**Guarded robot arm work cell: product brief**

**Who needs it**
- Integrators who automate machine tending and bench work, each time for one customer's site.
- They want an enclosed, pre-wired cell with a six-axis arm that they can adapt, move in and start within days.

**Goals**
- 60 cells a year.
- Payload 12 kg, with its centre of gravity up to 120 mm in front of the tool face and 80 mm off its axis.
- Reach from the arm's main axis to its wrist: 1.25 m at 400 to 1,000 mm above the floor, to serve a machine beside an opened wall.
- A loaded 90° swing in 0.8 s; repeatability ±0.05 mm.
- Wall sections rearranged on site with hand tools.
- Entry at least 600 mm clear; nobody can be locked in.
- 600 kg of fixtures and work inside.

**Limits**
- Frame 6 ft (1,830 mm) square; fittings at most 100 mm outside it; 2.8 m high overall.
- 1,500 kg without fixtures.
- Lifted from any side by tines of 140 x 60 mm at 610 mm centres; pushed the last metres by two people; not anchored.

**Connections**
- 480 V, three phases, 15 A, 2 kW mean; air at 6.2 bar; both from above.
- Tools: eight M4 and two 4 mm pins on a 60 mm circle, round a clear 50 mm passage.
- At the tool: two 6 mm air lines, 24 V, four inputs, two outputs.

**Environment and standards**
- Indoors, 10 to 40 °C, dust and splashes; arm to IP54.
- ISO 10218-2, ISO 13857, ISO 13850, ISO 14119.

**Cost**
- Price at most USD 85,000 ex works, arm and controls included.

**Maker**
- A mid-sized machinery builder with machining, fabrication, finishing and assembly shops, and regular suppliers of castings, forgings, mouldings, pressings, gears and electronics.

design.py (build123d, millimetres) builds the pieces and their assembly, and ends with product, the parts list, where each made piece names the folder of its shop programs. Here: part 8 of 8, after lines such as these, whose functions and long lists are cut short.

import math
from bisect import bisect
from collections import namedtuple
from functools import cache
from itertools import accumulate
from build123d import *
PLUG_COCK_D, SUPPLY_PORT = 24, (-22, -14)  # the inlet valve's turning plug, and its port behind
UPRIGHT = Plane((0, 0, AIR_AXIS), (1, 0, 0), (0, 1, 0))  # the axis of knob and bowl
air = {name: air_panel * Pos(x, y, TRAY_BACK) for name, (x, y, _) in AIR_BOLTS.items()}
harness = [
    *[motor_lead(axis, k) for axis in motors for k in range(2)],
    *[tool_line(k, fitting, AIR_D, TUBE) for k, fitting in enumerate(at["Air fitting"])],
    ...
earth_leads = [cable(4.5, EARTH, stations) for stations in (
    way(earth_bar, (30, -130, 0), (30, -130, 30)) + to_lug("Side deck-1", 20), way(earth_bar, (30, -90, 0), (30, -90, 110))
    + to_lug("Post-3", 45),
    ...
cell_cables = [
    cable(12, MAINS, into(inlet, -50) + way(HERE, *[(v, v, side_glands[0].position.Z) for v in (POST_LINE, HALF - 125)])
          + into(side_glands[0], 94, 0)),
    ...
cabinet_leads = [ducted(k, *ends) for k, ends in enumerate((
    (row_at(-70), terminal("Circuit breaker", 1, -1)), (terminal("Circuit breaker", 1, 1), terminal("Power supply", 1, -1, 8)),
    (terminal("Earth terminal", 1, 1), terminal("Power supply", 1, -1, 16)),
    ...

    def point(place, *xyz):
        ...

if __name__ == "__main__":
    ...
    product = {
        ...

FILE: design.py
        # Supply: 480 V, 3 phases, 15 A, from the inlet on the rear post, through a cord grip, by 4 x 2.5 mm2 to the controller's main switch, which
        #   is its breaker too.
        # Earth: 4 mm2 from the controller's earth bar to the studs on deck, inlet post and connector plate; by the cabinet's cable to its earth
        #   terminal, and from there to the studs on cabinet and cabinet door. Each motor has an earth core in its power lead.
        # Drives: the controller's transformer (200 V) and six-axis amplifier feed the motors by the power cable; leads of 2.5 mm2 to J1 (10 A rated,
        #   28 A at peak), of 4 mm2 to J2 (18 and 45 A), of 1.5 mm2 to J3 (7 and 18 A) and of 0.75 mm2 to J4 to J6 (3 and 8 A at most), insulated for
        #   90 deg C. Each lead has three phases, earth and two cores for the 24 V of its brake (3 A in all, from the amplifier's brake outputs), and
        #   a socket of its own on the motor: 36 of the connector's 42 poles, J2 on those of 70 A and J1 on those of 40 A.
        # Encoders: 5 V, 2 A from the main board by the 37-pole cable and a shielded lead each; 6 V, 1 mA from the battery box through the battery
        #   board keeps their counts. The cells are changed through the box's cap with the controller on; after a loss the zero marks give the counts.
        # Cell: 480 V from behind the main switch, through a circuit breaker of 2 A, to the cabinet's power supply; its 24 V, 10 A goes to the breaker
        #   module's four channels of 2 A: safety relays, coupler and inputs, outputs and valves, lamp board.
        # Stops: the buttons on mullion, controller and pendant open safety relay 1. Relay 2 is fed through relay 1, and opens as soon as the guard
        #   lock's bolt goes back or its actuator leaves, by its release too. By the cable to the controller's stop board both drop the
        #   amplifier's contactor and the brakes. Relay 2 also drops the two linked-contact relays, whose contacts lie in series in the supply of the
        #   valves' coils: the open-centre valves then shut off the air and vent every line. Neither relay closes again until the reset button, which
        #   is wired to the monitored reset input of both, is pressed and let go outside the cell. Relay 3 is free for a machine that the cell serves.
        #   The same cable holds the Ethernet pair to the coupler.
        # Inputs: stop and start buttons, a second contact of the reset button, lock and pressure sensor. Outputs: the lock's solenoid (once the arm
        #   stands), the valves' signals, and through the lamp board the tower's lamps, its buzzer and the lock lamp. The controller has its own fans.
        # Tool: 24 V, 1 A, four inputs and two outputs of the controller's main board, by eight poles of the encoder cable and a lead in the harness,
        #   to the socket in the forearm's outlet plate.
        # Air: 6.2 bar from the inlet on the front post to the hand valve, filter regulator and valve block. Both working ports of the first valve are
        #   piped to the outlet plate, for a double-acting gripper. Shut, the hand valve takes a padlock and vents all that lies behind
        #   it, save the gripper's closing side: the check valve there keeps it under pressure until its hand vent is opened.
        "cables": harness + cell_cables + cabinet_leads + earth_leads,
        "show": [{"move": {"J1": -45, "J2": 15, "J3": -10, "J5": -45}, "seconds": 1.2},
                 {"move": {"J2": 35, "J3": -25, "J5": -10, "J6": 90}, "seconds": 0.8}, {"move": {"J2": 0, "J3": 10, "J5": -70}, "seconds": 0.8},
                 {"move": {"J1": 75, "J4": 90, "J6": -360}, "seconds": 1.6}, {"move": {"J2": 25, "J3": -10, "J4": 0, "J5": -35}, "seconds": 0.8},
                 {"move": {"J1": 0, "J2": 0, "J3": 0, "J5": 0, "J6": 0}, "seconds": 1.2}],
        "spec": {"grams": 1293000, "volts": 480, "watts": 2000,  # the mean of a working cycle; the supply is rated for the motors' peak
                 "flows": [{"of": "air", "bar": 6.2, "in": point(air["Inlet valve"], *SUPPLY_PORT, 3), "out": point(air["Filter regulator"], 0, 0, 3),
                            "open": {"inlet knob": 0}, "shut": {"inlet knob": 90}, "bore": 6},
                           {"of": "air", "bar": 6.2, "in": point(air["Filter regulator"], 0, 0, 3),
                            "out": point(air["Inlet valve"] * UPRIGHT.location, 0, 0, -49), "open": {"inlet knob": 90}, "shut": {"inlet knob": 0},
                            "bore": 4}]},
    }
